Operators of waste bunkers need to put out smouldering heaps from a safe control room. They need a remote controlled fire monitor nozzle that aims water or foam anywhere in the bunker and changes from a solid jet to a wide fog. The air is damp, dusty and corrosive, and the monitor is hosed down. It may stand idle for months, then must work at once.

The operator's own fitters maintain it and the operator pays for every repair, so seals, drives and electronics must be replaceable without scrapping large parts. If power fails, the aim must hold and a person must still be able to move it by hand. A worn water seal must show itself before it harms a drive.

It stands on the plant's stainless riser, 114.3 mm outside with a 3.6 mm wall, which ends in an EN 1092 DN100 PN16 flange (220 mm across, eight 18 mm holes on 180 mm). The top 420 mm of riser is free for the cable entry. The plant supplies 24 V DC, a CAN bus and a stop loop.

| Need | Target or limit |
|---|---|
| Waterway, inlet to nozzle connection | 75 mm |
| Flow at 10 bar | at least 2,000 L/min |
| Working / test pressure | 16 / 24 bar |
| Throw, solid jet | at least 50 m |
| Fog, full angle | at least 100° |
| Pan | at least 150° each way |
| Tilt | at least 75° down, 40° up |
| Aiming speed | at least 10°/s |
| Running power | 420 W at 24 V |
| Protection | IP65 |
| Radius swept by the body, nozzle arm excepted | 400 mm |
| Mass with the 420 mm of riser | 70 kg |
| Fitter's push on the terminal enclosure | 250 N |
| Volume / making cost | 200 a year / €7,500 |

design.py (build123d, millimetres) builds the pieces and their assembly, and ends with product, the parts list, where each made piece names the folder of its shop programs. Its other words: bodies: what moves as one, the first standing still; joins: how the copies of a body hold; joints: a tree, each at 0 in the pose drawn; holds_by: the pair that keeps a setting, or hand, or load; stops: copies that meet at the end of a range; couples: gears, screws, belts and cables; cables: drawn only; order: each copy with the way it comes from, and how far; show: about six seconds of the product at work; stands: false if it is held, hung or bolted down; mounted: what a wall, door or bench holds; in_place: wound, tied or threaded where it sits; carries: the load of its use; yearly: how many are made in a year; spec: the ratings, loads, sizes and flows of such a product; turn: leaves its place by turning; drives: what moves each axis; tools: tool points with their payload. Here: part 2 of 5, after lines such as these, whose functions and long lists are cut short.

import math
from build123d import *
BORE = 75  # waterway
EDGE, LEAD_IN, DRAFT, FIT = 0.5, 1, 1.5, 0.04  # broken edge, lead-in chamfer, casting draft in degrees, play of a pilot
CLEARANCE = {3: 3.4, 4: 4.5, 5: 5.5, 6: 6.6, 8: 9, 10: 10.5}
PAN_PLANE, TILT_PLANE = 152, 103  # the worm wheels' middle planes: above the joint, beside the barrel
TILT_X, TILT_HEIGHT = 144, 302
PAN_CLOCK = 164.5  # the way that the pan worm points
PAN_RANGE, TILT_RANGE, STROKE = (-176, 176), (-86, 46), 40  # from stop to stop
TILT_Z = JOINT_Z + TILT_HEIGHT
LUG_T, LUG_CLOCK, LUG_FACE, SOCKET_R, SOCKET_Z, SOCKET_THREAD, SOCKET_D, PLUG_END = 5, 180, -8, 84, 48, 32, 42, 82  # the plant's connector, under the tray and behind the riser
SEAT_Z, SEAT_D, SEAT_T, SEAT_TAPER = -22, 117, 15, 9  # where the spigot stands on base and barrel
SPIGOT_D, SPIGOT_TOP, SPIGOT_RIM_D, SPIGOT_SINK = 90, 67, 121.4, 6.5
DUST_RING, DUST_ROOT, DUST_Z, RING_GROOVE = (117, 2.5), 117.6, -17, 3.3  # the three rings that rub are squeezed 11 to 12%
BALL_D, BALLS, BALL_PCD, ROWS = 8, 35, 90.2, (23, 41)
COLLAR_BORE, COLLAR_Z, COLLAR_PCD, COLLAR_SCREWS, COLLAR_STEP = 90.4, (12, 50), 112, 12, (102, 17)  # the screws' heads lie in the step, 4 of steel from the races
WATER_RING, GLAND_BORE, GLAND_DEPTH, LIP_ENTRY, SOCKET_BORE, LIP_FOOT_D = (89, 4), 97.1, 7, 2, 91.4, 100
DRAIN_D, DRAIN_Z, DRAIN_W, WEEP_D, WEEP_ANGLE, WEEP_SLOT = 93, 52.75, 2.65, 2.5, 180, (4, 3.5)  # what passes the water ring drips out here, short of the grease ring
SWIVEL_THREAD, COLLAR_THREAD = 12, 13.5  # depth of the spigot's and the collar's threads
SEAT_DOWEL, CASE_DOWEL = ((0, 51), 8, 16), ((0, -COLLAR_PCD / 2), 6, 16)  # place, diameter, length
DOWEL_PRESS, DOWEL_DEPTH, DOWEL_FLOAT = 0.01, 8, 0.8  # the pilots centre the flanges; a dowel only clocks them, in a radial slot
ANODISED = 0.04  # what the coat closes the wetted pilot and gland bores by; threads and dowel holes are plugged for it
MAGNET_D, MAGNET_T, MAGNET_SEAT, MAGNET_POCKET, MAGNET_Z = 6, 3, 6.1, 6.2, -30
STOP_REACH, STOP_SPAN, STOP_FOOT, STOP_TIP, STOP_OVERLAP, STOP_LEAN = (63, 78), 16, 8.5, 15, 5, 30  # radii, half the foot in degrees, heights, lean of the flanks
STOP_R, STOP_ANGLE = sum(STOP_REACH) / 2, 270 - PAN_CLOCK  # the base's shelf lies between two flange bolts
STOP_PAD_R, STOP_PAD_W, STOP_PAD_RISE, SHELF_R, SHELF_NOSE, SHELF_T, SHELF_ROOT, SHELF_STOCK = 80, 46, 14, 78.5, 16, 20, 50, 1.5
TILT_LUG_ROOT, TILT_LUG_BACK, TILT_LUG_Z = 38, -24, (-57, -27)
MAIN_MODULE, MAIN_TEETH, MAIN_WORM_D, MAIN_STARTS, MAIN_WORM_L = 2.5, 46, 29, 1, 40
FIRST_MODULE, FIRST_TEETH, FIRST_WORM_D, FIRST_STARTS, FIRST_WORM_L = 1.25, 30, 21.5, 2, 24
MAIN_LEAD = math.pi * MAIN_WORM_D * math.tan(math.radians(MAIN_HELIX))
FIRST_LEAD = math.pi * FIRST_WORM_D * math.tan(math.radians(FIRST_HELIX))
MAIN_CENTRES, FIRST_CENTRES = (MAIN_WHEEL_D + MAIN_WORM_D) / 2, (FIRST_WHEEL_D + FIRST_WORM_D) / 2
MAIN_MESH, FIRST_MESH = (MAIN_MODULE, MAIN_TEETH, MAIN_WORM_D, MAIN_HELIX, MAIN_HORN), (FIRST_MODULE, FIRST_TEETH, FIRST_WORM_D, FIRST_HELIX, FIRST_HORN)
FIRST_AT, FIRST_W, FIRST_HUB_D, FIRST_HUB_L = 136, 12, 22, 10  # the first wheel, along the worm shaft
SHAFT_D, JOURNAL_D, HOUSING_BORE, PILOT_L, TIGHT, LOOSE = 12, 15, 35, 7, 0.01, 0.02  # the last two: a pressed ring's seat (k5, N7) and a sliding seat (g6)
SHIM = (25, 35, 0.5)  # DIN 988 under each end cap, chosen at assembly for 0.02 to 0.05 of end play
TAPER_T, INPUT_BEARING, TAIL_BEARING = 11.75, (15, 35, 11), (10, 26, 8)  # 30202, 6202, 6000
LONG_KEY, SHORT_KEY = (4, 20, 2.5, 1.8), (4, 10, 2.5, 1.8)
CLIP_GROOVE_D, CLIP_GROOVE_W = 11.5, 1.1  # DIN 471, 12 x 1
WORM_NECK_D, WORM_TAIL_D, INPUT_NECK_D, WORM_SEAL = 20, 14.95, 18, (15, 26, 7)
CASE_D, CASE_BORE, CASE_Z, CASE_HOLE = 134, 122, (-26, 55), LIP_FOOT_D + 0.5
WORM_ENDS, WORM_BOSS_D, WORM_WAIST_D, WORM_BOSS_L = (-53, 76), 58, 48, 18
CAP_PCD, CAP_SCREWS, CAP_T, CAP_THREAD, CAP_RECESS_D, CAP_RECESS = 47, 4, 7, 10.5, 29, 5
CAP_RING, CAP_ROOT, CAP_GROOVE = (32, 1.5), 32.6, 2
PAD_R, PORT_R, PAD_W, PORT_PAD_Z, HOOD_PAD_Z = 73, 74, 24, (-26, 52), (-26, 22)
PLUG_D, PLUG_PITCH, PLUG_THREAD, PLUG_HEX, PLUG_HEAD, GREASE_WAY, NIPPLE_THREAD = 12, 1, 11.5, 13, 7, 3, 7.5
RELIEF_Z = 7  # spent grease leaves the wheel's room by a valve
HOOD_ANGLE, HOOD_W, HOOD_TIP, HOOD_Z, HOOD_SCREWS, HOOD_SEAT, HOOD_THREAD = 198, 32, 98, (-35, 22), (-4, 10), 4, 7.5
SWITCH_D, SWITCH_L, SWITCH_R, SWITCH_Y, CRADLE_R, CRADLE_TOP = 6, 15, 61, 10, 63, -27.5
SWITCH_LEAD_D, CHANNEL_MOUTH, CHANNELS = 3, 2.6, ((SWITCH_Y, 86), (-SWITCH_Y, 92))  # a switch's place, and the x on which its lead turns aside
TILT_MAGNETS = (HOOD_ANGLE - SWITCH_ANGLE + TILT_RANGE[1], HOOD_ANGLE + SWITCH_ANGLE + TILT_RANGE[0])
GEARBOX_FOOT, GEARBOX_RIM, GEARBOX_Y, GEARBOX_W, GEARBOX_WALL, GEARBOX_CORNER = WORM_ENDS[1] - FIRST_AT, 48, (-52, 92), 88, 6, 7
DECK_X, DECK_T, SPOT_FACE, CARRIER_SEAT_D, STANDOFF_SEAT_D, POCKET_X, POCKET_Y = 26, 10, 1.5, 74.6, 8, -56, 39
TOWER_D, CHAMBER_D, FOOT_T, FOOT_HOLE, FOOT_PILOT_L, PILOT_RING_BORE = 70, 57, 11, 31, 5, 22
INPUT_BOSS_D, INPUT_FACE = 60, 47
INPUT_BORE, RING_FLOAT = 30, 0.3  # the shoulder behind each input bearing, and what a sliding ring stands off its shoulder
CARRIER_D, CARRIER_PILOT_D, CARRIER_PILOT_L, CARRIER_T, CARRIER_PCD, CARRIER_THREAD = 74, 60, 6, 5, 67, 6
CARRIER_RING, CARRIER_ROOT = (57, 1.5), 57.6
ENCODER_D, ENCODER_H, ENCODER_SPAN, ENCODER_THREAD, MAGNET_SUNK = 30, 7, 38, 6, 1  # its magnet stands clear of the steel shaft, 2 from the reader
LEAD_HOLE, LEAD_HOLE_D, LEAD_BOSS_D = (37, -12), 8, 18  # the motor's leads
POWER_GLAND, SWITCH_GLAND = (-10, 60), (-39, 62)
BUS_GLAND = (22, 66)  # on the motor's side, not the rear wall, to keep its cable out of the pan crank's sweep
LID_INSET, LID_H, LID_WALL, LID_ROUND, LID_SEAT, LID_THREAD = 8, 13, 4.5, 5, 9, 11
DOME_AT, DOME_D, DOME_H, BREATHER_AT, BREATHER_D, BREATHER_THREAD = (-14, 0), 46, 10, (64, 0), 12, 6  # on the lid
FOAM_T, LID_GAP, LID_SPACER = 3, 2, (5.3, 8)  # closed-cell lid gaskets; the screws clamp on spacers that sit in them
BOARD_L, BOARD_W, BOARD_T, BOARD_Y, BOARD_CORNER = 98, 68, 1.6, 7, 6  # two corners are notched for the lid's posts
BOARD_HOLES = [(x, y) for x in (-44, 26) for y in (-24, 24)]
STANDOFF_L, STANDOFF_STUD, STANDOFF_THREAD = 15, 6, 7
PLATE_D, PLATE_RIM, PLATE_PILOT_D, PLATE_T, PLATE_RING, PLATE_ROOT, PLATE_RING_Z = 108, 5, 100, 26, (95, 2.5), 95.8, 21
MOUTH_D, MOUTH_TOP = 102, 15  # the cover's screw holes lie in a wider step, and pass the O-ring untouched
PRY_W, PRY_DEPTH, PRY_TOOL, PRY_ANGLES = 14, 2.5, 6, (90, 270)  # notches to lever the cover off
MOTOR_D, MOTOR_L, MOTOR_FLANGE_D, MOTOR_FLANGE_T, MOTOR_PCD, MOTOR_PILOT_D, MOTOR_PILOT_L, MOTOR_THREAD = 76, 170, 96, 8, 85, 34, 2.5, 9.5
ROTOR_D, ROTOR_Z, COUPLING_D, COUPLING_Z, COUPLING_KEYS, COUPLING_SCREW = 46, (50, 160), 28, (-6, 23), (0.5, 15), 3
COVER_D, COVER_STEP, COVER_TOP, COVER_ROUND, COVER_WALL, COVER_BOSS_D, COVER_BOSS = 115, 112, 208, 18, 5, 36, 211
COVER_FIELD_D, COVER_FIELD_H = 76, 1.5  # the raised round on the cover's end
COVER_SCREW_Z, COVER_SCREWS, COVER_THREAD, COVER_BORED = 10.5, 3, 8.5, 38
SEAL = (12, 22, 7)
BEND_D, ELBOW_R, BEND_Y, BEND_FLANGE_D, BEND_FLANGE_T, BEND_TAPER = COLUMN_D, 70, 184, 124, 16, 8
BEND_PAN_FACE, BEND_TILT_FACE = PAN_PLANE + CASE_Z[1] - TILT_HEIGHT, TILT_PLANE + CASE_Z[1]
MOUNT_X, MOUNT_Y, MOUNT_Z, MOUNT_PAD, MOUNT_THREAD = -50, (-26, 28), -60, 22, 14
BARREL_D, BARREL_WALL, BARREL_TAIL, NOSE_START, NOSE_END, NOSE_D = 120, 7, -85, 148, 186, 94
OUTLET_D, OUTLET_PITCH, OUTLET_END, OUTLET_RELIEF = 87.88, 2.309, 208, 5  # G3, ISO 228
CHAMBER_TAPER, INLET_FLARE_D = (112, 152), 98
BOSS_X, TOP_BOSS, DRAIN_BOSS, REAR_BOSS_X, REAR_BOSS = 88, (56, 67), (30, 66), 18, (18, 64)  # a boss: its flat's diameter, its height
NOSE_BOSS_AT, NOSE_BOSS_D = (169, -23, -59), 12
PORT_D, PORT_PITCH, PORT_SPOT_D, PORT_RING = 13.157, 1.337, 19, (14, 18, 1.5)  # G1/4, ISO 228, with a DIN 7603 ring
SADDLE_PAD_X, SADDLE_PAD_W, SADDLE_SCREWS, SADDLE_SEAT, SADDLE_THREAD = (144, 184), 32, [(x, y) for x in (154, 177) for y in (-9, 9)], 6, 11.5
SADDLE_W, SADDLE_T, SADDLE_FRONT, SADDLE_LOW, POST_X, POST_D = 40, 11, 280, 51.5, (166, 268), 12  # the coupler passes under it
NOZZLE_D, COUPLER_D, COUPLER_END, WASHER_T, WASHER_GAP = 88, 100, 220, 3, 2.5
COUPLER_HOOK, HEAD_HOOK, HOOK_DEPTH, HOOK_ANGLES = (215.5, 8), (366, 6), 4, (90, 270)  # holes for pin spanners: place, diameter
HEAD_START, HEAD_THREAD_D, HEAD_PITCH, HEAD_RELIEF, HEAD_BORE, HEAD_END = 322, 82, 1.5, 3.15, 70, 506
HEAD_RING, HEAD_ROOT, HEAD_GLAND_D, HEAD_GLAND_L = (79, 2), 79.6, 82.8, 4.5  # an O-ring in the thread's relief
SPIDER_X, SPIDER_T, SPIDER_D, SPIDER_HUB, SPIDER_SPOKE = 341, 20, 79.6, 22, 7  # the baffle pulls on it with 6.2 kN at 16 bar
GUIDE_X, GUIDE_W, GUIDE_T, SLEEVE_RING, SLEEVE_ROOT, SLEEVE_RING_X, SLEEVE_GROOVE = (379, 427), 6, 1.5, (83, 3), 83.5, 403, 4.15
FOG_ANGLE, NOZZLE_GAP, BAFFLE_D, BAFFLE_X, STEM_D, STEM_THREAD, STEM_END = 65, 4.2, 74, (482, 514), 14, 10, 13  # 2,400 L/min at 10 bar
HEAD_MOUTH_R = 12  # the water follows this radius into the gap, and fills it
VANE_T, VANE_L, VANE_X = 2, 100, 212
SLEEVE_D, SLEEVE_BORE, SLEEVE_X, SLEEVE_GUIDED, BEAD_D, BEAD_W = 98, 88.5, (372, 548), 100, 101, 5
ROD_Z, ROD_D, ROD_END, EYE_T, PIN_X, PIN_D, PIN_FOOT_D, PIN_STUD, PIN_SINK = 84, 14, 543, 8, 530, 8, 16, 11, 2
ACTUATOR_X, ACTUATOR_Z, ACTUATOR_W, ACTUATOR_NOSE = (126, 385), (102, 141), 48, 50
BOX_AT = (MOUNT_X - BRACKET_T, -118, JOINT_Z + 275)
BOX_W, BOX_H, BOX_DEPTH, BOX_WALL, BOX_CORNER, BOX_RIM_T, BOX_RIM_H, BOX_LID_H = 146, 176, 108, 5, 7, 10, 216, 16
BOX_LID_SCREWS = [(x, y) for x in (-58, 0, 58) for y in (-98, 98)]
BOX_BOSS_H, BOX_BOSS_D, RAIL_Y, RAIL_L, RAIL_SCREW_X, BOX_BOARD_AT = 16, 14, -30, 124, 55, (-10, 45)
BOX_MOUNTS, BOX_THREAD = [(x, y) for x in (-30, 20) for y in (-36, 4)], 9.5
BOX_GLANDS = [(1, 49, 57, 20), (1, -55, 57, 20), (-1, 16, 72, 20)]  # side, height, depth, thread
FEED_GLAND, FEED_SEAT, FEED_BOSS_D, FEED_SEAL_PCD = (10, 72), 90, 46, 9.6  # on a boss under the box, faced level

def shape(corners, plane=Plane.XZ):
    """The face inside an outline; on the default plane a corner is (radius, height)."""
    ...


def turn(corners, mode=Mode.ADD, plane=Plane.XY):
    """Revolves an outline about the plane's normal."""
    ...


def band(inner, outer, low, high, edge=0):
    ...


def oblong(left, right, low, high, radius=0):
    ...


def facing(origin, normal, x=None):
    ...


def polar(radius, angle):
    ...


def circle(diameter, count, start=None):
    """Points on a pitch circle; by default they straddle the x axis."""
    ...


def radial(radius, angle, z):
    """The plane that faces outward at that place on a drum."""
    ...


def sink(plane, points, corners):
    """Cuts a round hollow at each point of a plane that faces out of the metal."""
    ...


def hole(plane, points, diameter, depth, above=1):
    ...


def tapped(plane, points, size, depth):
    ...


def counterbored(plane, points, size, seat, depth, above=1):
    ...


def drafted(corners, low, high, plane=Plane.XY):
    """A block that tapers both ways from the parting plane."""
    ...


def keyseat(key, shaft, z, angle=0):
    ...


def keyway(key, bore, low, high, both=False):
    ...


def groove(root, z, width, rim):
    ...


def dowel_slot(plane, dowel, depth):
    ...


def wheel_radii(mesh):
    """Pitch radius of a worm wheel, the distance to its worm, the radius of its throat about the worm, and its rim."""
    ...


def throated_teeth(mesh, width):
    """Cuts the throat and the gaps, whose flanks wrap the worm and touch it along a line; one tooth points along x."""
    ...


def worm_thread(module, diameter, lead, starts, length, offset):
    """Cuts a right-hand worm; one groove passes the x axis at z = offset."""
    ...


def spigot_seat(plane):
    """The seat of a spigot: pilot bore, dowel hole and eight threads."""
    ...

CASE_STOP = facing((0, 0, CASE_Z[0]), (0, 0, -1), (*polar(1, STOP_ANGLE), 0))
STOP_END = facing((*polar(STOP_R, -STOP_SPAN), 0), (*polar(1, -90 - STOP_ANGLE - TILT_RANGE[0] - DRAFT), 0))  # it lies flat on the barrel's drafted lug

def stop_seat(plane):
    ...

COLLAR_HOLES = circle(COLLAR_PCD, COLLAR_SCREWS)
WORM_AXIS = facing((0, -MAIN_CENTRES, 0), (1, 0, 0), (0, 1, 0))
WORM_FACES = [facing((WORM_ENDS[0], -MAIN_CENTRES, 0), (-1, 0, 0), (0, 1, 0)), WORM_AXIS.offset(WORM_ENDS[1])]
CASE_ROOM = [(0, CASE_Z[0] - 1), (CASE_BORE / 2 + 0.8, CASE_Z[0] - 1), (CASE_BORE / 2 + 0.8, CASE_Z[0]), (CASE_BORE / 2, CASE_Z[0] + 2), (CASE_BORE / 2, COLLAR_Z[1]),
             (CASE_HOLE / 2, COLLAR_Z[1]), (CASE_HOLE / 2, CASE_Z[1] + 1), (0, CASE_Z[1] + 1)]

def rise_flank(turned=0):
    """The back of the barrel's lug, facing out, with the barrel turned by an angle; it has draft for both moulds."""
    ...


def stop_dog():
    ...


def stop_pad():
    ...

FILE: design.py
def gear_case_casting():
    """Drum, worm barrel, three pads and the dog."""
    (low, high), lean = CASE_Z, math.tan(math.radians(DRAFT))
    (free, driven), boss, waist = WORM_ENDS, WORM_BOSS_D / 2, WORM_WAIST_D / 2
    with BuildPart() as case:
        turn([(0, low), (CASE_D / 2 + low * lean, low), (CASE_D / 2, 0), (CASE_D / 2 - high * lean, high), (0, high)])
        turn([(0, free), (boss, free), (boss, free + WORM_BOSS_L, -4), (waist, free + WORM_BOSS_L + 8, -4), (waist, driven - WORM_BOSS_L - 8, -4),
              (boss, driven - WORM_BOSS_L, -4), (boss, driven), (0, driven)], plane=WORM_AXIS)
        for angle, face, (bottom, top) in ((90, PORT_R, PORT_PAD_Z), (HOOD_ANGLE, PAD_R, HOOD_PAD_Z)):
            drafted(oblong(CASE_D / 2 - 10, face + 3, -PAD_W / 2, PAD_W / 2), bottom, top, Plane.XY.rotated((0, 0, angle)))
        add([stop_pad(), stop_dog()])
    return case.part


def make_gear_case():
    with BuildPart() as case:
        add(gear_case_casting())
        turn(CASE_ROOM, Mode.SUBTRACT)
        hole(Plane.XY.offset(CASE_Z[1]), COLLAR_HOLES, CLEARANCE[5], CASE_Z[1] - COLLAR_Z[1] + 1)
        dowel_slot(Plane.XY.offset(CASE_Z[1]), CASE_DOWEL, CASE_Z[1] - COLLAR_Z[1] + 1)
        extrude(shape(oblong(0, CASE_D, -WEEP_SLOT[0] / 2, WEEP_SLOT[0] / 2), Plane.XY.rotated((0, 0, WEEP_ANGLE)).offset(CASE_Z[1])), WEEP_SLOT[1], dir=(0, 0, -1), mode=Mode.SUBTRACT)
        hole(WORM_FACES[1], [(0, 0)], HOUSING_BORE, WORM_ENDS[1] - WORM_ENDS[0] + 1)
        for face in WORM_FACES:
            sink(face, [(0, 0)], BORE_LEAD)
            tapped(face, circle(CAP_PCD, CAP_SCREWS), 5, CAP_THREAD)
        for angle, face, low, half, depth in ((90, PORT_R, 0, STOP_PAD_W, STOP_PAD_R - PAD_R), (HOOD_ANGLE, PAD_R, CASE_Z[0] - 1, PAD_W, 5)):
            extrude(shape(oblong(low, CASE_Z[1], -half, half), radial(face, angle, 0)), depth, dir=(*polar(1, angle), 0), mode=Mode.SUBTRACT)
        stop_seat(CASE_STOP)
        hole(radial(PORT_R, 90, 0), [(z, 0) for z in ROWS], PLUG_D, PORT_R - CASE_BORE / 2 + 2)
        hole(radial(PORT_R, 90, RELIEF_Z), [(0, 0)], 6, PORT_R - CASE_BORE / 2 + 2)
        tapped(radial(PAD_R, HOOD_ANGLE, 0), [(z, 0) for z in HOOD_SCREWS], 4, HOOD_THREAD)
    return case.part


BORE_LEAD = [(0, 0), (HOUSING_BORE / 2 + LEAD_IN, 0), (HOUSING_BORE / 2, -LEAD_IN), (0, -LEAD_IN)]


def make_switch_hood():
    """The wedge over the two limit switches; x points away from the joint. Each switch seats on a shoulder, and its lead clips into a channel that is open below."""
    (low, high), back = HOOD_Z, SWITCH_R + SWITCH_L
    with BuildPart() as hood:
        extrude(shape([(CRADLE_R, low), (HOOD_TIP, low, -1.5), (PAD_R + 2, high), (PAD_R, high), (PAD_R, CRADLE_TOP), (CRADLE_R, CRADLE_TOP)]), HOOD_W / 2, both=True)
        hole(facing((CRADLE_R, 0, MAGNET_Z), (-1, 0, 0), (0, 1, 0)), [(y, 0) for y, _ in CHANNELS], SWITCH_D + 0.2, back - CRADLE_R)
        for y, out in CHANNELS:
            with BuildLine():
                bend = TangentArc((back, y, MAGNET_Z), (out, y + out - back, MAGNET_Z), tangent=(1, 0, 0))
                Line(bend @ 1, (out, HOOD_W, MAGNET_Z))
            with BuildSketch(facing((back, y, MAGNET_Z), (1, 0, 0), (0, 1, 0))):
                Circle(SWITCH_LEAD_D / 2 + 0.1)
                Rectangle(CHANNEL_MOUTH, SWITCH_D, align=(Align.CENTER, Align.MAX))
            sweep(mode=Mode.SUBTRACT)
        counterbored(radial(PAD_R + HOOD_SEAT, 0, 0), [(z, 0) for z in HOOD_SCREWS], 4, 0, HOOD_SEAT, above=20)
    return hood.part


# ================================================================ worm drive
WORM_SHOULDERS = (WORM_ENDS[0] + PILOT_L + TAPER_T, WORM_ENDS[1] - PILOT_L - TAPER_T)
FIRST_SEAT = (FIRST_AT - FIRST_W / 2 - FIRST_HUB_L, FIRST_AT + FIRST_W / 2)
TAIL_SEAT = FIRST_AT + DECK_X - CARRIER_PILOT_L - 1
WORM_TOP, TAIL_SHOULDER = TAIL_SEAT + TAIL_BEARING[2], TAIL_SEAT - RING_FLOAT  # the tail slides in its bearing: the taper rollers locate the shaft


def worm_shaft_outline(stock=0):
    journal, neck, tip, seat, tail = (JOURNAL_D + TIGHT) / 2 + stock, WORM_NECK_D / 2, MAIN_WORM_D / 2 + MAIN_MODULE, (SHAFT_D - LOOSE) / 2 + stock, (TAIL_BEARING[0] - LOOSE) / 2 + stock
    (free, driven), half = WORM_SHOULDERS, MAIN_WORM_L / 2
    return [(0, free - TAPER_T), (journal, free - TAPER_T, EDGE + stock), (journal, free), (neck, free, EDGE), (neck, -half - 2), (tip, 2 - half), (tip, half - 2), (neck, half + 2),
            (neck, driven, EDGE), (journal, driven), (journal, driven + TAPER_T), (WORM_TAIL_D / 2 + stock, driven + TAPER_T + 1), (WORM_TAIL_D / 2 + stock, FIRST_SEAT[0], EDGE + stock),
            (seat, FIRST_SEAT[0]), (seat, TAIL_SHOULDER, 0.3 + stock), (tail, TAIL_SHOULDER), (tail, WORM_TOP, EDGE + stock), (0, WORM_TOP)]


def make_worm_shaft():  # both worms are tough, not hardened, so their finish-cut and polished flanks stay true
    with BuildPart() as shaft:
        turn(worm_shaft_outline())
        worm_thread(MAIN_MODULE, MAIN_WORM_D, MAIN_LEAD, MAIN_STARTS, MAIN_WORM_L, MAIN_LEAD / 2)
        groove(CLIP_GROOVE_D, FIRST_SEAT[1] + CLIP_GROOVE_W / 2, CLIP_GROOVE_W, SHAFT_D)
        keyseat(LONG_KEY, SHAFT_D, sum(FIRST_SEAT) / 2)
        hole(Plane.XY.offset(WORM_TOP), [(0, 0)], MAGNET_SEAT, MAGNET_SUNK)
    return shaft.part


FIRST_RIM = wheel_radii(FIRST_MESH)[3]
FIRST_WHEEL_OUTLINE = [(SHAFT_D / 2, -FIRST_W / 2 - FIRST_HUB_L, 0.3), (FIRST_HUB_D / 2, -FIRST_W / 2 - FIRST_HUB_L, EDGE), (FIRST_HUB_D / 2, -FIRST_W / 2),
                       (FIRST_RIM, -FIRST_W / 2, EDGE), (FIRST_RIM, FIRST_W / 2, EDGE), (SHAFT_D / 2, FIRST_W / 2, 0.3)]


def make_first_wheel():
    with BuildPart() as wheel:
        turn(FIRST_WHEEL_OUTLINE)
        throated_teeth(FIRST_MESH, FIRST_W)
        keyway(LONG_KEY, SHAFT_D, -FIRST_W / 2 - FIRST_HUB_L, FIRST_W / 2)
    return wheel.part


INPUT_SHOULDER, INPUT_SEAT = INPUT_FACE - PILOT_L - INPUT_BEARING[2], PILOT_L + INPUT_BEARING[2] + RING_FLOAT
INPUT_TOP = INPUT_FACE + sum(COUPLING_Z) / 2 - 1


def input_worm_outline(stock=0):
    journal, neck, tip, stub, half = (JOURNAL_D + TIGHT) / 2 + stock, INPUT_NECK_D / 2, FIRST_WORM_D / 2 + FIRST_MODULE, (SHAFT_D - LOOSE) / 2 + stock, FIRST_WORM_L / 2
    end = INPUT_FACE - PILOT_L
    return [(0, -end), (journal, -end, EDGE + stock), (journal, -INPUT_SHOULDER), (neck, -INPUT_SHOULDER, 0.3), (neck, -half - 1), (tip, 1 - half), (tip, half - 1), (neck, half + 1),
            (neck, INPUT_SHOULDER, 0.3), (journal, INPUT_SHOULDER), (journal, end + 1, EDGE + stock), (stub, end + 1), (stub, INPUT_TOP, EDGE + stock), (0, INPUT_TOP)]


def make_input_worm():
    with BuildPart() as worm:
        turn(input_worm_outline())
        worm_thread(FIRST_MODULE, FIRST_WORM_D, FIRST_LEAD, FIRST_STARTS, FIRST_WORM_L, 0)
        keyseat(SHORT_KEY, SHAFT_D, INPUT_FACE + COUPLING_KEYS[0])
    return worm.part


def pilot(length):
    return [(CAP_RECESS_D / 2, -length), ((HOUSING_BORE - FIT) / 2, -length, EDGE), ((HOUSING_BORE - FIT) / 2, 0)]


CAP_PILOT_L = PILOT_L - SHIM[2]
END_CAP_OUTLINE = [(0, CAP_RECESS - PILOT_L), (CAP_RECESS_D / 2, CAP_RECESS - PILOT_L), *pilot(CAP_PILOT_L), (WORM_BOSS_D / 2, 0, EDGE), (WORM_BOSS_D / 2, CAP_T, LEAD_IN), (0, CAP_T)]
RING_TOP = PILOT_L + FOOT_PILOT_L
RING_FLOOR, RING_RECESS = RING_TOP - WORM_SEAL[2], 2
PILOT_RING_OUTLINE = [(CAP_RECESS_D / 2, 0), ((HOUSING_BORE - FIT) / 2, 0, EDGE), ((HOUSING_BORE - FIT) / 2, PILOT_L, EDGE), ((FOOT_HOLE - FIT) / 2, PILOT_L), ((FOOT_HOLE - FIT) / 2, RING_TOP, EDGE),
                      (WORM_SEAL[1] / 2, RING_TOP, EDGE), (WORM_SEAL[1] / 2, RING_FLOOR), (PILOT_RING_BORE / 2, RING_FLOOR), (PILOT_RING_BORE / 2, RING_RECESS), (CAP_RECESS_D / 2, RING_RECESS)]


def make_end_cap():
    with BuildPart() as cap:
        turn(END_CAP_OUTLINE)
        groove(CAP_ROOT, -PILOT_L / 2, CAP_GROOVE, HOUSING_BORE)
        hole(Plane.XY.offset(CAP_T), circle(CAP_PCD, CAP_SCREWS), CLEARANCE[5], CAP_T + 1)
    return cap.part


def make_pilot_ring():  # centres the gearbox on the gear case, backs the bearing and holds the lip seal between the two rooms
    with BuildPart() as ring:
        turn(PILOT_RING_OUTLINE)
    return ring.part


ALONG = facing((0, 0, 0), (1, 0, 0), (0, 1, 0))  # in the gearbox: x and y of this plane are its y and z
INPUT_FACES = [facing((0, -FIRST_CENTRES, way * INPUT_FACE), (0, 0, way), (1, 0, 0)) for way in (1, -1)]
GEARBOX_LID_SCREWS = [(y, way * (GEARBOX_W / 2 - LID_INSET)) for y in (GEARBOX_Y[0] + LID_INSET + 1, GEARBOX_Y[1] - LID_INSET - 1) for way in (-1, 1)]
GEARBOX_STANDOFFS = [(BOARD_Y + x, y) for x, y in BOARD_HOLES]
GEARBOX_GLANDS = [(facing((*at, GEARBOX_W / 2), (0, 0, 1)), size) for at, size in ((POWER_GLAND, 20), (SWITCH_GLAND, 16), (BUS_GLAND, 16))]


def room_outline(left, right, half, wall, post):
    """The inside of a box whose corners hold screws."""
    left, right, half = left + wall, right - wall, half - wall
    corners = [(left, post - half, -2), (left + post, post - half, -post / 2), (left + post, -half, -2), (right - post, -half, -2), (right - post, post - half, -post / 2), (right, post - half, -2)]
    return corners + [(x, -y, r) for x, y, r in reversed(corners)]


GEARBOX_ROOM = room_outline(*GEARBOX_Y, GEARBOX_W / 2, GEARBOX_WALL, LID_INSET + 1)


def gearbox_casting():
    """Wiring box, tower round the first wheel, and the input worm's boss."""
    front, rear = GEARBOX_Y
    top, under, side, lean = GEARBOX_RIM + GEARBOX_CORNER + 2, DECK_X - DECK_T, POCKET_Y - GEARBOX_WALL - 1, math.tan(math.radians(DRAFT))
    with BuildPart() as box:
        drafted([(top, front), (top, rear), (POCKET_X, rear, -8), (POCKET_X, side, -8), (under, side, -4), (under, front, -8)], -GEARBOX_W / 2, GEARBOX_W / 2)
        fillet(box.edges().group_by(Axis.Z)[0] + box.edges().group_by(Axis.Z)[-1], 5)
        turn([(0, GEARBOX_FOOT), (WORM_BOSS_D / 2 + 1, GEARBOX_FOOT), (TOWER_D / 2, GEARBOX_FOOT + 7, -6), (TOWER_D / 2, DECK_X), (0, DECK_X)], plane=ALONG)
        turn([(0, -INPUT_FACE), (INPUT_BOSS_D / 2, -INPUT_FACE), (INPUT_BOSS_D / 2 + INPUT_FACE * lean, 0), (INPUT_BOSS_D / 2, INPUT_FACE), (0, INPUT_FACE)],
             plane=facing((0, -FIRST_CENTRES, 0), (0, 0, 1), (0, -1, 0)))
        turn([(0, GEARBOX_W / 2 - 2), (LEAD_BOSS_D / 2 + 1, GEARBOX_W / 2 - 2), (LEAD_BOSS_D / 2, INPUT_FACE), (0, INPUT_FACE)], plane=facing((*LEAD_HOLE, 0), (0, 0, 1)))
        split(bisect_by=ALONG.offset(GEARBOX_RIM), keep=Keep.BOTTOM)
    return box.part


def gearbox_room():
    """What the core forms: the deck's room, the wiring pocket and the wheel's chamber."""
    with BuildPart() as room:
        extrude(shape(GEARBOX_ROOM, ALONG.offset(POCKET_X + GEARBOX_WALL)), GEARBOX_RIM - POCKET_X, dir=(1, 0, 0))
        extrude(shape(oblong(POCKET_X, DECK_X + SPOT_FACE, GEARBOX_Y[0], POCKET_Y, 3), Plane.XY), GEARBOX_W, both=True, mode=Mode.SUBTRACT)
        floor = GEARBOX_FOOT + FOOT_T + SPOT_FACE
        turn([(0, floor), (CHAMBER_D / 2, floor), (CHAMBER_D / 2, GEARBOX_RIM), (0, GEARBOX_RIM)], plane=ALONG)
    return room.part


def make_gearbox():
    foot, deck = facing((GEARBOX_FOOT, 0, 0), (-1, 0, 0), (0, 1, 0)), ALONG.offset(DECK_X)
    with BuildPart() as box:
        add(gearbox_casting())
        add(gearbox_room(), mode=Mode.SUBTRACT)
        hole(foot, [(0, 0)], FOOT_HOLE, FOOT_T + 3)
        counterbored(ALONG.offset(GEARBOX_FOOT + FOOT_T), circle(CAP_PCD, CAP_SCREWS), 5, 0, FOOT_T, above=3)
        hole(deck, [(0, 0)], CARRIER_SEAT_D, 0, above=SPOT_FACE + 1)
        hole(deck, GEARBOX_STANDOFFS, STANDOFF_SEAT_D, 0, above=SPOT_FACE + 1)
        hole(deck, [(0, 0)], CARRIER_PILOT_D, CARRIER_PILOT_L + 1)
        sink(deck, [(0, 0)], [(0, 0), (CARRIER_PILOT_D / 2 + EDGE, 0), (CARRIER_PILOT_D / 2, -EDGE), (0, -EDGE)])
        tapped(deck, circle(CARRIER_PCD, 4), 3, CARRIER_THREAD)
        tapped(deck, GEARBOX_STANDOFFS, 3, STANDOFF_THREAD)
        tapped(ALONG.offset(GEARBOX_RIM), GEARBOX_LID_SCREWS, 5, LID_THREAD)
        hole(INPUT_FACES[0], [(0, 0)], INPUT_BORE, 2 * INPUT_FACE + 1)
        for face in INPUT_FACES:
            hole(face, [(0, 0)], HOUSING_BORE, INPUT_SEAT)
            sink(face, [(0, 0)], BORE_LEAD)
            tapped(face, circle(CAP_PCD, CAP_SCREWS), 5, CAP_THREAD)
        hole(Plane.XY.offset(INPUT_FACE), [LEAD_HOLE], LEAD_HOLE_D, INPUT_FACE - GEARBOX_W / 2 + GEARBOX_WALL + 1)
        for plane, size in GEARBOX_GLANDS:
            hole(plane, [(0, 0)], size, GEARBOX_WALL + 1)
    return box.part


GEARBOX_PLAN = oblong(GEARBOX_Y[0] + 0.5, GEARBOX_Y[1] - 0.5, -GEARBOX_W / 2, GEARBOX_W / 2, GEARBOX_CORNER)


def dome(wall, height):
    """The raised round over the encoder, or with a wall its inside."""
    radius, top = DOME_D / 2 - wall, height + DOME_H - wall
    turn([(0, height - wall - 1), (radius, height - wall - 1), (radius - 2, top, wall - 7), (0, top)], plane=facing((*DOME_AT, 0), (0, 0, 1)))


def lid_casting(plan, height, domed=False):
    with BuildPart() as lid:
        extrude(shape(plan, Plane.XY), height, dir=(0, 0, 1), taper=DRAFT)
        fillet(lid.edges().group_by(Axis.Z)[-1], LID_ROUND)
        if domed:
            dome(0, height)
    return lid.part


def lid_room(room, height, domed=False):
    with BuildPart() as hollow:
        extrude(shape(room, Plane.XY.offset(-4)), height - LID_WALL + 4, dir=(0, 0, 1))
        fillet(hollow.edges().group_by(Axis.Z)[-1], 1.5)
        if domed:
            dome(LID_WALL, height)
    return hollow.part


def lid_of(plan, room, height, screws, domed=False):
    with BuildPart() as lid:
        add(lid_casting(plan, height, domed))
        add(lid_room(room, height, domed), mode=Mode.SUBTRACT)
        counterbored(Plane.XY.offset(LID_SEAT), screws, 5, 0, LID_SEAT, above=height)
    return lid.part


def gasket_of(plan, room, screws):
    with BuildPart() as gasket:
        extrude(shape(plan, Plane.XY), FOAM_T, dir=(0, 0, 1))
        extrude(shape(room, Plane.XY), FOAM_T, dir=(0, 0, 1), mode=Mode.SUBTRACT)
        hole(Plane.XY.offset(FOAM_T), screws, LID_SPACER[1], FOAM_T + 1)
    return gasket.part


def make_gearbox_lid():
    with BuildPart() as lid:
        add(lid_of(GEARBOX_PLAN, GEARBOX_ROOM, LID_H, GEARBOX_LID_SCREWS, domed=True))
        hole(Plane.XY.offset(LID_H), [BREATHER_AT], BREATHER_D, LID_WALL + 1)
    return lid.part


def make_gearbox_gasket():
    return gasket_of(GEARBOX_PLAN, GEARBOX_ROOM, GEARBOX_LID_SCREWS)


CARRIER_WEB = 1.5  # the encoder reads the shaft's magnet through it
CARRIER_STEP = WORM_TOP - FIRST_AT - DECK_X
CARRIER_OUTLINE = [(0, CARRIER_T - CARRIER_WEB), (TAIL_BEARING[1] / 2 - 2, CARRIER_T - CARRIER_WEB), (TAIL_BEARING[1] / 2 - 2, CARRIER_STEP),
                   ((TAIL_BEARING[1] - TIGHT) / 2, CARRIER_STEP), ((TAIL_BEARING[1] - TIGHT) / 2, -CARRIER_PILOT_L, EDGE), ((CARRIER_PILOT_D - FIT) / 2, -CARRIER_PILOT_L, EDGE),
                   ((CARRIER_PILOT_D - FIT) / 2, 0), (CARRIER_D / 2, 0), (CARRIER_D / 2, CARRIER_T, EDGE), (0, CARRIER_T)]
ENCODER_SCREWS, JACKING_HOLES = circle(ENCODER_SPAN, 2, 0), circle(CARRIER_PCD, 2, 90)


def make_bearing_carrier():  # steadies the worm shaft's long end and keeps the grease from the board
    with BuildPart() as carrier:
        turn(CARRIER_OUTLINE)
        groove(CARRIER_ROOT, -CARRIER_PILOT_L / 2, CAP_GROOVE, CARRIER_PILOT_D)
        hole(Plane.XY.offset(CARRIER_T), circle(CARRIER_PCD, 4), CLEARANCE[3], CARRIER_T + 1)
        hole(Plane.XY.offset(CARRIER_T), JACKING_HOLES, 3, CARRIER_T + 1)
        tapped(Plane.XY.offset(CARRIER_T), ENCODER_SCREWS, 3, ENCODER_THREAD)
    return carrier.part


PLATE_OUTLINE = [*pilot(PILOT_L), (PLATE_D / 2, 0, EDGE), (PLATE_D / 2, PLATE_RIM), ((MOUTH_D - 0.1) / 2, PLATE_RIM), ((MOUTH_D - 0.1) / 2, MOUTH_TOP - EDGE),
                 ((PLATE_PILOT_D - 0.1) / 2, MOUTH_TOP + 2 - EDGE), ((PLATE_PILOT_D - 0.1) / 2, PLATE_T, LEAD_IN), (MOTOR_PILOT_D / 2, PLATE_T, EDGE), (MOTOR_PILOT_D / 2, PLATE_T - MOTOR_PILOT_L - EDGE), (CAP_RECESS_D / 2, PLATE_T - MOTOR_PILOT_L - EDGE)]
PLATE_LEAD = (LEAD_HOLE[0], LEAD_HOLE[1] + FIRST_CENTRES)
COVER_ANGLES = [360 * k / COVER_SCREWS for k in range(COVER_SCREWS)]
PRY_R = (MOUTH_D + PRY_TOOL) / 2 + 0.2


def make_motor_plate():
    top = Plane.XY.offset(PLATE_T)
    with BuildPart() as plate:
        turn(PLATE_OUTLINE)
        groove(CAP_ROOT, -PILOT_L / 2, CAP_GROOVE, HOUSING_BORE)
        groove(PLATE_ROOT, PLATE_RING_Z, RING_GROOVE, PLATE_PILOT_D)
        counterbored(top, circle(CAP_PCD, CAP_SCREWS), 5, PLATE_T - CAP_T, PLATE_T)
        tapped(top, circle(MOTOR_PCD, 4), 4, MOTOR_THREAD)
        hole(top, [PLATE_LEAD], LEAD_HOLE_D, PLATE_T + 1)
        for angle in COVER_ANGLES:
            tapped(radial(MOUTH_D / 2, angle, COVER_SCREW_Z), [(0, 0)], 4, COVER_THREAD)
        with BuildSketch(Plane.XY.offset(PLATE_RIM)) as notches:
            with Locations(*[Rot(0, 0, angle) * Pos(PRY_R, 0) for angle in PRY_ANGLES]):
                SlotOverall(PRY_W, PRY_TOOL, rotation=90)
        extrude(notches.sketch, -PRY_DEPTH, mode=Mode.SUBTRACT)
    return plate.part


COVER_OUTSIDE = [(0, PLATE_RIM), (PLATE_D / 2, PLATE_RIM), (PLATE_D / 2, COVER_STEP - 6, -4), (COVER_D / 2, COVER_STEP, -4), (COVER_D / 2, COVER_TOP - 4, -COVER_ROUND),
                 (COVER_FIELD_D / 2 + 1, COVER_TOP - 0.7 - COVER_FIELD_H), (COVER_FIELD_D / 2, COVER_TOP - 0.7, -1.5), (COVER_BOSS_D / 2 + 1, COVER_TOP, -2), (COVER_BOSS_D / 2, COVER_BOSS), (0, COVER_BOSS)]
COVER_CORE_D = PLATE_PILOT_D - 3
COVER_ROOM = [(0, -1), (COVER_CORE_D / 2, -1), (COVER_CORE_D / 2, COVER_STEP, -4), (COVER_D / 2 - COVER_WALL, COVER_STEP + 6, -4),
              (COVER_D / 2 - COVER_WALL, COVER_TOP - 3 - COVER_WALL, COVER_WALL - COVER_ROUND), (0, COVER_TOP - 1 - COVER_WALL)]
COVER_MOUTH = [(0, PLATE_RIM - 1), (MOUTH_D / 2 + 0.4, PLATE_RIM - 1), (MOUTH_D / 2 + 0.4, PLATE_RIM), (MOUTH_D / 2, PLATE_RIM + 1), (MOUTH_D / 2, MOUTH_TOP), (PLATE_PILOT_D / 2, MOUTH_TOP + 3),
               (PLATE_PILOT_D / 2, COVER_BORED), (COVER_CORE_D / 2 - 1, COVER_BORED + 2.5), (0, COVER_BORED + 2.5)]
SEAL_SEAT = [(0, 0), (SEAL[1] / 2 + EDGE, 0), (SEAL[1] / 2, -LEAD_IN), (SEAL[1] / 2, -SEAL[2] - 0.3), (SEAL[0] / 2 + 2, -SEAL[2] - 0.3), (SEAL[0] / 2 + 2, -SEAL[2] - 6), (0, -SEAL[2] - 6)]


def make_motor_cover():
    with BuildPart() as cover:
        turn(COVER_OUTSIDE)
        turn(COVER_ROOM, Mode.SUBTRACT)
        turn(COVER_MOUTH, Mode.SUBTRACT)
        sink(Plane.XY.offset(COVER_BOSS), [(0, 0)], SEAL_SEAT)
        for angle in COVER_ANGLES:
            hole(radial(PLATE_D / 2, angle, COVER_SCREW_Z), [(0, 0)], CLEARANCE[4], COVER_WALL + 1)
    return cover.part


# ================================================================ return bend
BEND_FACES = [facing((0, 0, BEND_PAN_FACE), (0, 0, -1), (*polar(1, PAN_CLOCK), 0)), facing((TILT_X, BEND_TILT_FACE, 0), (0, -1, 0), (0, 0, 1))]
MOUNT_FACE = facing((MOUNT_X, 0, MOUNT_Z), (-1, 0, 0), (0, 1, 0))
SOCKET_DEPTH = SPIGOT_TOP - CASE_Z[1] + 1
BEND_DOWEL, BEND_GLAND = (CASE_DOWEL[0][0], -CASE_DOWEL[0][1]), GLAND_BORE + ANODISED


def bend_pipe(diameter, past=0):
    """Up from the pan swivel, out to the side, and round into the tilt swivel."""
    with BuildPart() as pipe:
        with BuildLine():
            Line((0, 0, BEND_PAN_FACE - past), (0, 0, -ELBOW_R))
            TangentArc((0, 0, -ELBOW_R), (0, ELBOW_R, 0), tangent=(0, 0, 1))
            Line((0, ELBOW_R, 0), (0, BEND_Y, 0))
            ThreePointArc((0, BEND_Y, 0), (TILT_X / 2, BEND_Y + TILT_X / 2, 0), (TILT_X, BEND_Y, 0))
            Line((TILT_X, BEND_Y, 0), (TILT_X, BEND_TILT_FACE - past, 0))
        with BuildSketch(Plane.XY.offset(BEND_PAN_FACE - past)):
            Circle(diameter / 2)
        sweep()
    return pipe.part


def bend_casting():
    half = MOUNT_PAD / 2
    with BuildPart() as bend:
        add(bend_pipe(BEND_D))
        for face in BEND_FACES:
            turn([(0, 0), (BEND_FLANGE_D / 2, 0), (BEND_FLANGE_D / 2, -BEND_FLANGE_T, -3), (BEND_D / 2 - 2, -BEND_FLANGE_T - BEND_TAPER), (0, -BEND_FLANGE_T - BEND_TAPER)], plane=face)
        extrude(shape(oblong(MOUNT_Y[0] - half, MOUNT_Y[1] + half, -half, half, half - 2), MOUNT_FACE), -MOUNT_X - 12, dir=(1, 0, 0))
    return bend.part

def make_return_bend():
    with BuildPart() as bend:
        add(bend_casting())
        add(bend_pipe(BORE, 1), mode=Mode.SUBTRACT)
        for face in BEND_FACES:
            sink(face, [(0, 0)], [(0, 1), (BEND_GLAND / 2 + EDGE, 1), (BEND_GLAND / 2 + EDGE, 0), (BEND_GLAND / 2, -EDGE), (BEND_GLAND / 2, -GLAND_DEPTH),
                                  (SOCKET_BORE / 2, -GLAND_DEPTH), (SOCKET_BORE / 2, -SOCKET_DEPTH), (0, -SOCKET_DEPTH)])
            tapped(face, COLLAR_HOLES, 5, COLLAR_THREAD)
            hole(face, [BEND_DOWEL], CASE_DOWEL[1] - DOWEL_PRESS, DOWEL_DEPTH)
        tapped(MOUNT_FACE, [(y, 0) for y in MOUNT_Y], 8, MOUNT_THREAD)
    return bend.part


# ================================================================ barrel and nozzle
BARREL_SEAT = facing((0, TILT_PLANE + SEAT_Z, 0), (0, 1, 0), (0, 0, 1))
BARREL_PORTS = [facing((BOSS_X, 0, TOP_BOSS[1]), (0, 0, 1)), facing((BOSS_X, 0, -DRAIN_BOSS[1]), (0, 0, -1))]
OUTLET_ROOT = OUTLET_D - 1.5 * OUTLET_PITCH


def stop_lug():
    """It draws from the mould along its length."""
    root, front = Plane.YZ.offset(TILT_LUG_ROOT), Plane(Rot(0, 0, STOP_ANGLE + TILT_RANGE[0]) * STOP_END.location)
    with BuildPart() as lug:
        extrude(shape(oblong(TILT_LUG_BACK - 5, -TILT_LUG_BACK, *TILT_LUG_Z), root), STOP_REACH[1] - TILT_LUG_ROOT, dir=root.z_dir, taper=DRAFT)
        split(bisect_by=rise_flank(), keep=Keep.BOTTOM)
        split(bisect_by=front, keep=Keep.TOP)
    return lug.part


def barrel_casting():
    radius = BARREL_D / 2
    with BuildPart() as barrel:
        turn([(0, BARREL_TAIL), (radius, BARREL_TAIL, -radius), (radius, (NOSE_START + NOSE_END) / 2, -55), (NOSE_D / 2, NOSE_END), (0, NOSE_END)],
             plane=facing((0, 0, 0), (1, 0, 0), (0, -1, 0)))
        turn(band(0, SEAT_D, 8 - BARREL_SEAT.origin.Y, 0), plane=BARREL_SEAT)
        add(BARREL_SEAT.location * Pos(0, 0, -SEAT_Z) * stop_lug())
        for (flat, height), x, way in ((TOP_BOSS, BOSS_X, 1), (DRAIN_BOSS, BOSS_X, -1), (REAR_BOSS, REAR_BOSS_X, -1)):
            turn([(0, -26), (flat / 2 + 13, -26), (flat / 2 + 12, -14, -6), (flat / 2, 0, -6), (0, 0)] if way > 0 else [(0, -20), (flat / 2 + 12, -20), (flat / 2, 0, -4), (0, 0)],
                 plane=facing((x, 0, way * height), (0, 0, way), (0, -1, 0)))
        turn([(0, -20), (NOSE_BOSS_D / 2 + 4, -20), (NOSE_BOSS_D / 2, 0, -3), (0, 0)], plane=facing(NOSE_BOSS_AT, (0, 0, -1), (0, -1, 0)))
        extrude(shape(oblong(*SADDLE_PAD_X, -SADDLE_PAD_W / 2, SADDLE_PAD_W / 2, 5), Plane.XY.offset(radius - 20)), 23, dir=(0, 0, 1), taper=DRAFT)
    return barrel.part


def barrel_room(past=1):
    radius = BARREL_D / 2 - BARREL_WALL
    with BuildPart() as room:
        turn([(0, BARREL_TAIL + BARREL_WALL), (radius, BARREL_TAIL + BARREL_WALL, -radius), (radius, CHAMBER_TAPER[0], -30), (BORE / 2, CHAMBER_TAPER[1], -30), (BORE / 2, OUTLET_END + past),
              (0, OUTLET_END + past)], plane=facing((0, 0, 0), (1, 0, 0), (0, -1, 0)))
        turn([(0, 8 - BARREL_SEAT.origin.Y), (INLET_FLARE_D / 2, 8 - BARREL_SEAT.origin.Y), (INLET_FLARE_D / 2, -SEAT_T - 14, -10), (BORE / 2, -SEAT_T, -10), (BORE / 2, past), (0, past)], plane=BARREL_SEAT)
    return room.part


SADDLE_Z = BARREL_D / 2 + 1
OUTLET = [(0, NOSE_END - 1), (OUTLET_ROOT / 2, NOSE_END - 1), (OUTLET_ROOT / 2, NOSE_END + OUTLET_RELIEF), (OUTLET_D / 2, NOSE_END + OUTLET_RELIEF), (OUTLET_D / 2, OUTLET_END, 1.8), (0, OUTLET_END)]


def make_barrel():
    with BuildPart() as barrel:
        add(barrel_casting())
        turn(OUTLET, plane=ALONG)
        add(barrel_room(), mode=Mode.SUBTRACT)
        spigot_seat(BARREL_SEAT)
        extrude(shape(oblong(SADDLE_PAD_X[0] - 2, NOSE_END, -SADDLE_PAD_W, SADDLE_PAD_W), Plane.XY.offset(SADDLE_Z)), 5, dir=(0, 0, 1), mode=Mode.SUBTRACT)
        tapped(Plane.XY.offset(SADDLE_Z), SADDLE_SCREWS, 5, SADDLE_THREAD)
        for port in BARREL_PORTS:
            hole(port, [(0, 0)], PORT_D, 20)
            hole(port, [(0, 0)], PORT_SPOT_D, PORT_RING[2])
        for angle in TILT_MAGNETS:
            hole(Plane(BARREL_SEAT.location * radial(SEAT_D / 2, angle, MAGNET_Z - SEAT_Z).location), [(0, 0)], MAGNET_POCKET, MAGNET_T + EDGE)
    return barrel.part


WASHER_SEAT = OUTLET_END + WASHER_GAP
NOZZLE_TUBE_OUTLINE = [(OUTLET_D / 2, NOSE_END, EDGE), (COUPLER_D / 2, NOSE_END, -2), (COUPLER_D / 2, COUPLER_END), (NOZZLE_D / 2, COUPLER_END + 10), (NOZZLE_D / 2, HEAD_START, 0.3),
                       (HEAD_THREAD_D / 2, HEAD_START), (HEAD_THREAD_D / 2, SPIDER_X, LEAD_IN), (BORE / 2, SPIDER_X), (BORE / 2, WASHER_SEAT), (OUTLET_D / 2, WASHER_SEAT)]


def make_nozzle_tube():
    with BuildPart() as tube:
        turn(NOZZLE_TUBE_OUTLINE)
        turn(band(BORE + 2, OUTLET_D + 1, WASHER_SEAT - OUTLET_RELIEF, WASHER_SEAT), Mode.SUBTRACT)
        groove(HEAD_ROOT, HEAD_START + HEAD_RELIEF / 2, HEAD_RELIEF, HEAD_THREAD_D)
        for angle in HOOK_ANGLES:
            hole(radial(COUPLER_D / 2, angle, COUPLER_HOOK[0]), [(0, 0)], COUPLER_HOOK[1], HOOK_DEPTH)
    return tube.part


def make_nozzle_washer():
    with BuildPart() as washer:
        turn(band(BORE + 1, OUTLET_D - 3, 0, WASHER_T))
    return washer.part


VANE_W, VANE_SLOT = BORE - 0.3, VANE_T + 0.2
VANE_OUTLINE = [(0, VANE_SLOT / 2), (0, VANE_W / 2, 2), (VANE_L, VANE_W / 2, 2), (VANE_L, -VANE_W / 2, 2), (0, -VANE_W / 2, 2), (0, -VANE_SLOT / 2), (VANE_L / 2, -VANE_SLOT / 2), (VANE_L / 2, VANE_SLOT / 2)]


def make_vane():  # two, slotted into each other, take the swirl out
    with BuildPart() as vane:
        extrude(shape(VANE_OUTLINE, Plane.XY), VANE_T, dir=(0, 0, 1))
    return vane.part


FOG_RUN = 1 / math.tan(math.radians(FOG_ANGLE))
MOUTH_X = HEAD_END - (NOZZLE_D / 2 - 1.5 - HEAD_BORE / 2) * FOG_RUN
NOZZLE_HEAD_OUTLINE = [(HEAD_GLAND_D / 2, HEAD_START, EDGE), (NOZZLE_D / 2, HEAD_START, 0.3), (NOZZLE_D / 2, HEAD_END, EDGE), (NOZZLE_D / 2 - 1.5, HEAD_END), (HEAD_BORE / 2, MOUTH_X, -HEAD_MOUTH_R),
                       (HEAD_BORE / 2, SPIDER_X + SPIDER_T, LEAD_IN), (SPIDER_D / 2 + 0.2, SPIDER_X + SPIDER_T), (SPIDER_D / 2 + 0.2, SPIDER_X + 1), (HEAD_THREAD_D / 2, SPIDER_X + 1),
                       (HEAD_THREAD_D / 2, HEAD_START + HEAD_GLAND_L + EDGE), (HEAD_GLAND_D / 2, HEAD_START + HEAD_GLAND_L)]
GUIDE_ROOT = SLEEVE_BORE - 2 * GUIDE_T - 0.1


def make_nozzle_head():
    with BuildPart() as head:
        turn(NOZZLE_HEAD_OUTLINE)
        turn(band(BORE, HEAD_THREAD_D + 0.4, SPIDER_X + 1 - HEAD_RELIEF, SPIDER_X + 1), Mode.SUBTRACT)
        for x in GUIDE_X:
            groove(GUIDE_ROOT, x, GUIDE_W, NOZZLE_D)
        groove(SLEEVE_ROOT, SLEEVE_RING_X, SLEEVE_GROOVE, NOZZLE_D)
        for angle in HOOK_ANGLES:
            hole(radial(NOZZLE_D / 2, angle, HEAD_HOOK[0]), [(0, 0)], HEAD_HOOK[1], HOOK_DEPTH)
    return head.part


def spider_window():
    """The three openings between the spokes."""
    with BuildSketch() as window:
        Circle(HEAD_BORE / 2 - 1)
        Circle(SPIDER_HUB / 2, mode=Mode.SUBTRACT)
        with PolarLocations(HEAD_BORE / 2, 3, 60):
            Rectangle(HEAD_BORE, SPIDER_SPOKE, mode=Mode.SUBTRACT)
        fillet(window.vertices(), 4.5)
    return window.sketch


SPIDER_OUTLINE = [(CLEARANCE[STEM_THREAD] / 2, 0), (SPIDER_D / 2, 0, EDGE), (SPIDER_D / 2, SPIDER_T, EDGE), (CLEARANCE[STEM_THREAD] / 2, SPIDER_T)]


def make_spider():
    with BuildPart() as spider:
        turn(SPIDER_OUTLINE)
        extrude(spider_window(), SPIDER_T, mode=Mode.SUBTRACT)
    return spider.part


STEM_X = (SPIDER_X - STEM_END, BAFFLE_X[1] + STEM_END)
STEM_OUTLINE = [(0, STEM_X[0]), (STEM_THREAD / 2, STEM_X[0], LEAD_IN), (STEM_THREAD / 2, SPIDER_X + SPIDER_T), (STEM_D / 2, SPIDER_X + SPIDER_T), (STEM_D / 2, BAFFLE_X[0]),
                (STEM_THREAD / 2, BAFFLE_X[0]), (STEM_THREAD / 2, STEM_X[1], LEAD_IN), (0, STEM_X[1])]
BAFFLE_FACE = lambda radius: MOUTH_X + NOZZLE_GAP / math.sin(math.radians(FOG_ANGLE)) + (radius - HEAD_BORE / 2) * FOG_RUN
BAFFLE_OUTLINE = [(STEM_THREAD / 2 + 0.1, BAFFLE_X[0]), (STEM_D / 2 + 1, BAFFLE_X[0]), (STEM_D / 2 + 7, BAFFLE_FACE(STEM_D / 2 + 7), -15), (BAFFLE_D / 2, BAFFLE_FACE(BAFFLE_D / 2)),
                  (BAFFLE_D / 2, BAFFLE_X[1], EDGE), (STEM_THREAD / 2 + 0.1, BAFFLE_X[1])]


def make_baffle_stem():
    with BuildPart() as stem:
        turn(STEM_OUTLINE)
    return stem.part


def make_baffle():
    with BuildPart() as baffle:
        turn(BAFFLE_OUTLINE)
    return baffle.part


SLEEVE_OUTLINE = [(SLEEVE_BORE / 2 + 0.6, SLEEVE_X[0]), (BEAD_D / 2, SLEEVE_X[0], LEAD_IN), (BEAD_D / 2, SLEEVE_X[0] + BEAD_W), (SLEEVE_D / 2, SLEEVE_X[0] + BEAD_W + 1.5), (SLEEVE_D / 2, SLEEVE_X[1], -2.5),
                  (SLEEVE_BORE / 2 + 0.5, SLEEVE_X[1], EDGE), (SLEEVE_BORE / 2 + 0.5, SLEEVE_X[0] + SLEEVE_GUIDED + 1), (SLEEVE_BORE / 2, SLEEVE_X[0] + SLEEVE_GUIDED - 1), (SLEEVE_BORE / 2, SLEEVE_X[0] + 2)]
PIN_FOOT = SLEEVE_D / 2 - PIN_SINK
EYE = (ROD_Z - EYE_T / 2, ROD_Z + EYE_T / 2)
PIN_OUTLINE = [(0, PIN_FOOT), ((PIN_FOOT_D - 0.1) / 2, PIN_FOOT), ((PIN_FOOT_D - 0.1) / 2, PIN_FOOT + 8), (POST_D / 2, EYE[0]), (PIN_D / 2, EYE[0]),
               (PIN_D / 2, EYE[1] + PIN_STUD, 0.8), (0, EYE[1] + PIN_STUD)]


def make_sleeve():
    with BuildPart() as sleeve:
        turn(SLEEVE_OUTLINE)
        hole(radial(SLEEVE_D / 2, 90, PIN_X), [(0, 0)], PIN_FOOT_D, PIN_SINK)
    return sleeve.part


def make_sleeve_pin():
    with BuildPart() as pin:
        turn(PIN_OUTLINE)
    return pin.part


POST_FEET = (SADDLE_Z + SADDLE_T, SADDLE_LOW + SADDLE_T)
SADDLE_OUTLINE = [(SADDLE_PAD_X[0] + 2, SADDLE_Z), (NOSE_END + 2, SADDLE_Z, -9), (NOSE_END + 10, SADDLE_LOW, -5), (SADDLE_FRONT, SADDLE_LOW), (SADDLE_FRONT, POST_FEET[1], -4),
                  (NOSE_END + 18, POST_FEET[1], -9), (NOSE_END + 6, POST_FEET[0], -8), (SADDLE_PAD_X[0] + 2, POST_FEET[0], -3)]


def make_saddle():
    """Reaches from the barrel's nose over the coupling and carries the actuator's posts."""
    with BuildPart() as saddle:
        extrude(shape(SADDLE_OUTLINE), SADDLE_W / 2, both=True)
        counterbored(Plane.XY.offset(POST_FEET[0]), SADDLE_SCREWS, 5, SADDLE_T - SADDLE_SEAT, SADDLE_T)
        for x, z in zip(POST_X, POST_FEET):
            hole(Plane.XY.offset(z), [(x, 0)], 6, SADDLE_T + 1)
    return saddle.part


POST_OUTLINES = [band(CLEARANCE[6], POST_D, 0, ACTUATOR_Z[0] - foot) for foot in POST_FEET]


def make_rear_post():
    with BuildPart() as post:
        turn(POST_OUTLINES[0])
    return post.part


def make_front_post():
    with BuildPart() as post:
        turn(POST_OUTLINES[1])
    return post.part


# ================================================================ junction box
BOX_PLAN = oblong(-BOX_W / 2 - 1, BOX_W / 2 + 1, -BOX_RIM_H / 2, BOX_RIM_H / 2, BOX_CORNER)
BOX_MOUTH = oblong(BOX_WALL - BOX_W / 2, BOX_W / 2 - BOX_WALL, BOX_WALL - BOX_H / 2, BOX_H / 2 - BOX_WALL, BOX_CORNER - 1)
BOX_STANDOFFS = [(BOX_BOARD_AT[0] + x, BOX_BOARD_AT[1] + y) for x, y in BOARD_HOLES]
RAIL_SCREWS = [(-RAIL_SCREW_X, RAIL_Y), (RAIL_SCREW_X, RAIL_Y)]


def box_wall(side, height, depth):
    """The plane that faces out of a side wall at a gland."""
    lean = math.tan(math.radians(DRAFT))
    return facing((side * (BOX_W / 2 - (BOX_DEPTH - depth) * lean), height, depth), (side, 0, -lean))


FEED_FACE = facing((FEED_GLAND[0], -FEED_SEAT, FEED_GLAND[1]), (0, -1, 0), (1, 0, 0))


def feed_boss():
    """As cast: it runs up to the rim, so that it draws with the box."""
    half, top, lean = FEED_BOSS_D / 2, BOX_DEPTH - BOX_RIM_T / 2 - FEED_GLAND[1], math.tan(math.radians(DRAFT))
    face = facing(FEED_FACE.offset(1.6 + half * lean).origin, (0, -1, -lean), (1, 0, 0))
    with BuildPart() as boss:
        extrude(shape([(-half, -half, 1 - half), (half, -half, 1 - half), (half + 2, top), (-half - 2, top)], face), BOX_WALL + 3, dir=-face.z_dir)
    return boss.part


def box_casting():
    with BuildPart() as box:
        extrude(shape(oblong(-BOX_W / 2, BOX_W / 2, -BOX_H / 2, BOX_H / 2, BOX_CORNER + 3), Plane.XY.offset(BOX_DEPTH)), BOX_DEPTH, dir=(0, 0, -1), taper=DRAFT)
        extrude(shape(BOX_PLAN, Plane.XY.offset(BOX_DEPTH)), BOX_RIM_T, dir=(0, 0, -1), taper=DRAFT)
        add(feed_boss())
    return box.part


def box_room(stock=0):
    with BuildPart() as room:
        extrude(shape(BOX_MOUTH, Plane.XY.offset(BOX_DEPTH + 4)), BOX_DEPTH + 4 - BOX_WALL, dir=(0, 0, -1), taper=DRAFT)
        fillet(room.edges().group_by(Axis.Z)[0], 2.5)
        for points, diameter in ((BOX_MOUNTS + RAIL_SCREWS, BOX_BOSS_D), (BOX_STANDOFFS, BOX_BOSS_D - 5)):
            sink(Plane.XY, points, [(0, 0), (diameter / 2 + 3, 0), (diameter / 2 + 3, BOX_WALL - 1), (diameter / 2 + 0.4, BOX_WALL + 2), (diameter / 2, BOX_BOSS_H + stock), (0, BOX_BOSS_H + stock)])
    return room.part


def make_junction_box():
    with BuildPart() as box:
        add(box_casting())
        add(box_room(), mode=Mode.SUBTRACT)
        hole(Plane.XY.offset(BOX_DEPTH), BOX_LID_SCREWS, 5, BOX_RIM_T + 1)
        tapped(facing((0, 0, 0), (0, 0, -1), (1, 0, 0)), [(x, -y) for x, y in BOX_MOUNTS], 6, BOX_THREAD)
        tapped(Plane.XY.offset(BOX_BOSS_H), RAIL_SCREWS, 5, BOX_THREAD)
        tapped(Plane.XY.offset(BOX_BOSS_H), BOX_STANDOFFS, 3, STANDOFF_THREAD)
        for *place, size in BOX_GLANDS:
            hole(box_wall(*place), [(0, 0)], size, BOX_WALL + 1)
        hole(FEED_FACE, [(0, 0)], FEED_BOSS_D + 4, 0, above=BOX_WALL)
        hole(FEED_FACE, [(0, 0)], SOCKET_THREAD, 2 * BOX_WALL)
    return box.part


def make_box_lid():
    return lid_of(BOX_PLAN, BOX_MOUTH, BOX_LID_H, BOX_LID_SCREWS)


def make_box_gasket():
    return gasket_of(BOX_PLAN, BOX_MOUTH, BOX_LID_SCREWS)


BRACKET_HOLES = [(BOX_AT[1] - y, TILT_Z + MOUNT_Z - BOX_AT[2]) for y in MOUNT_Y]
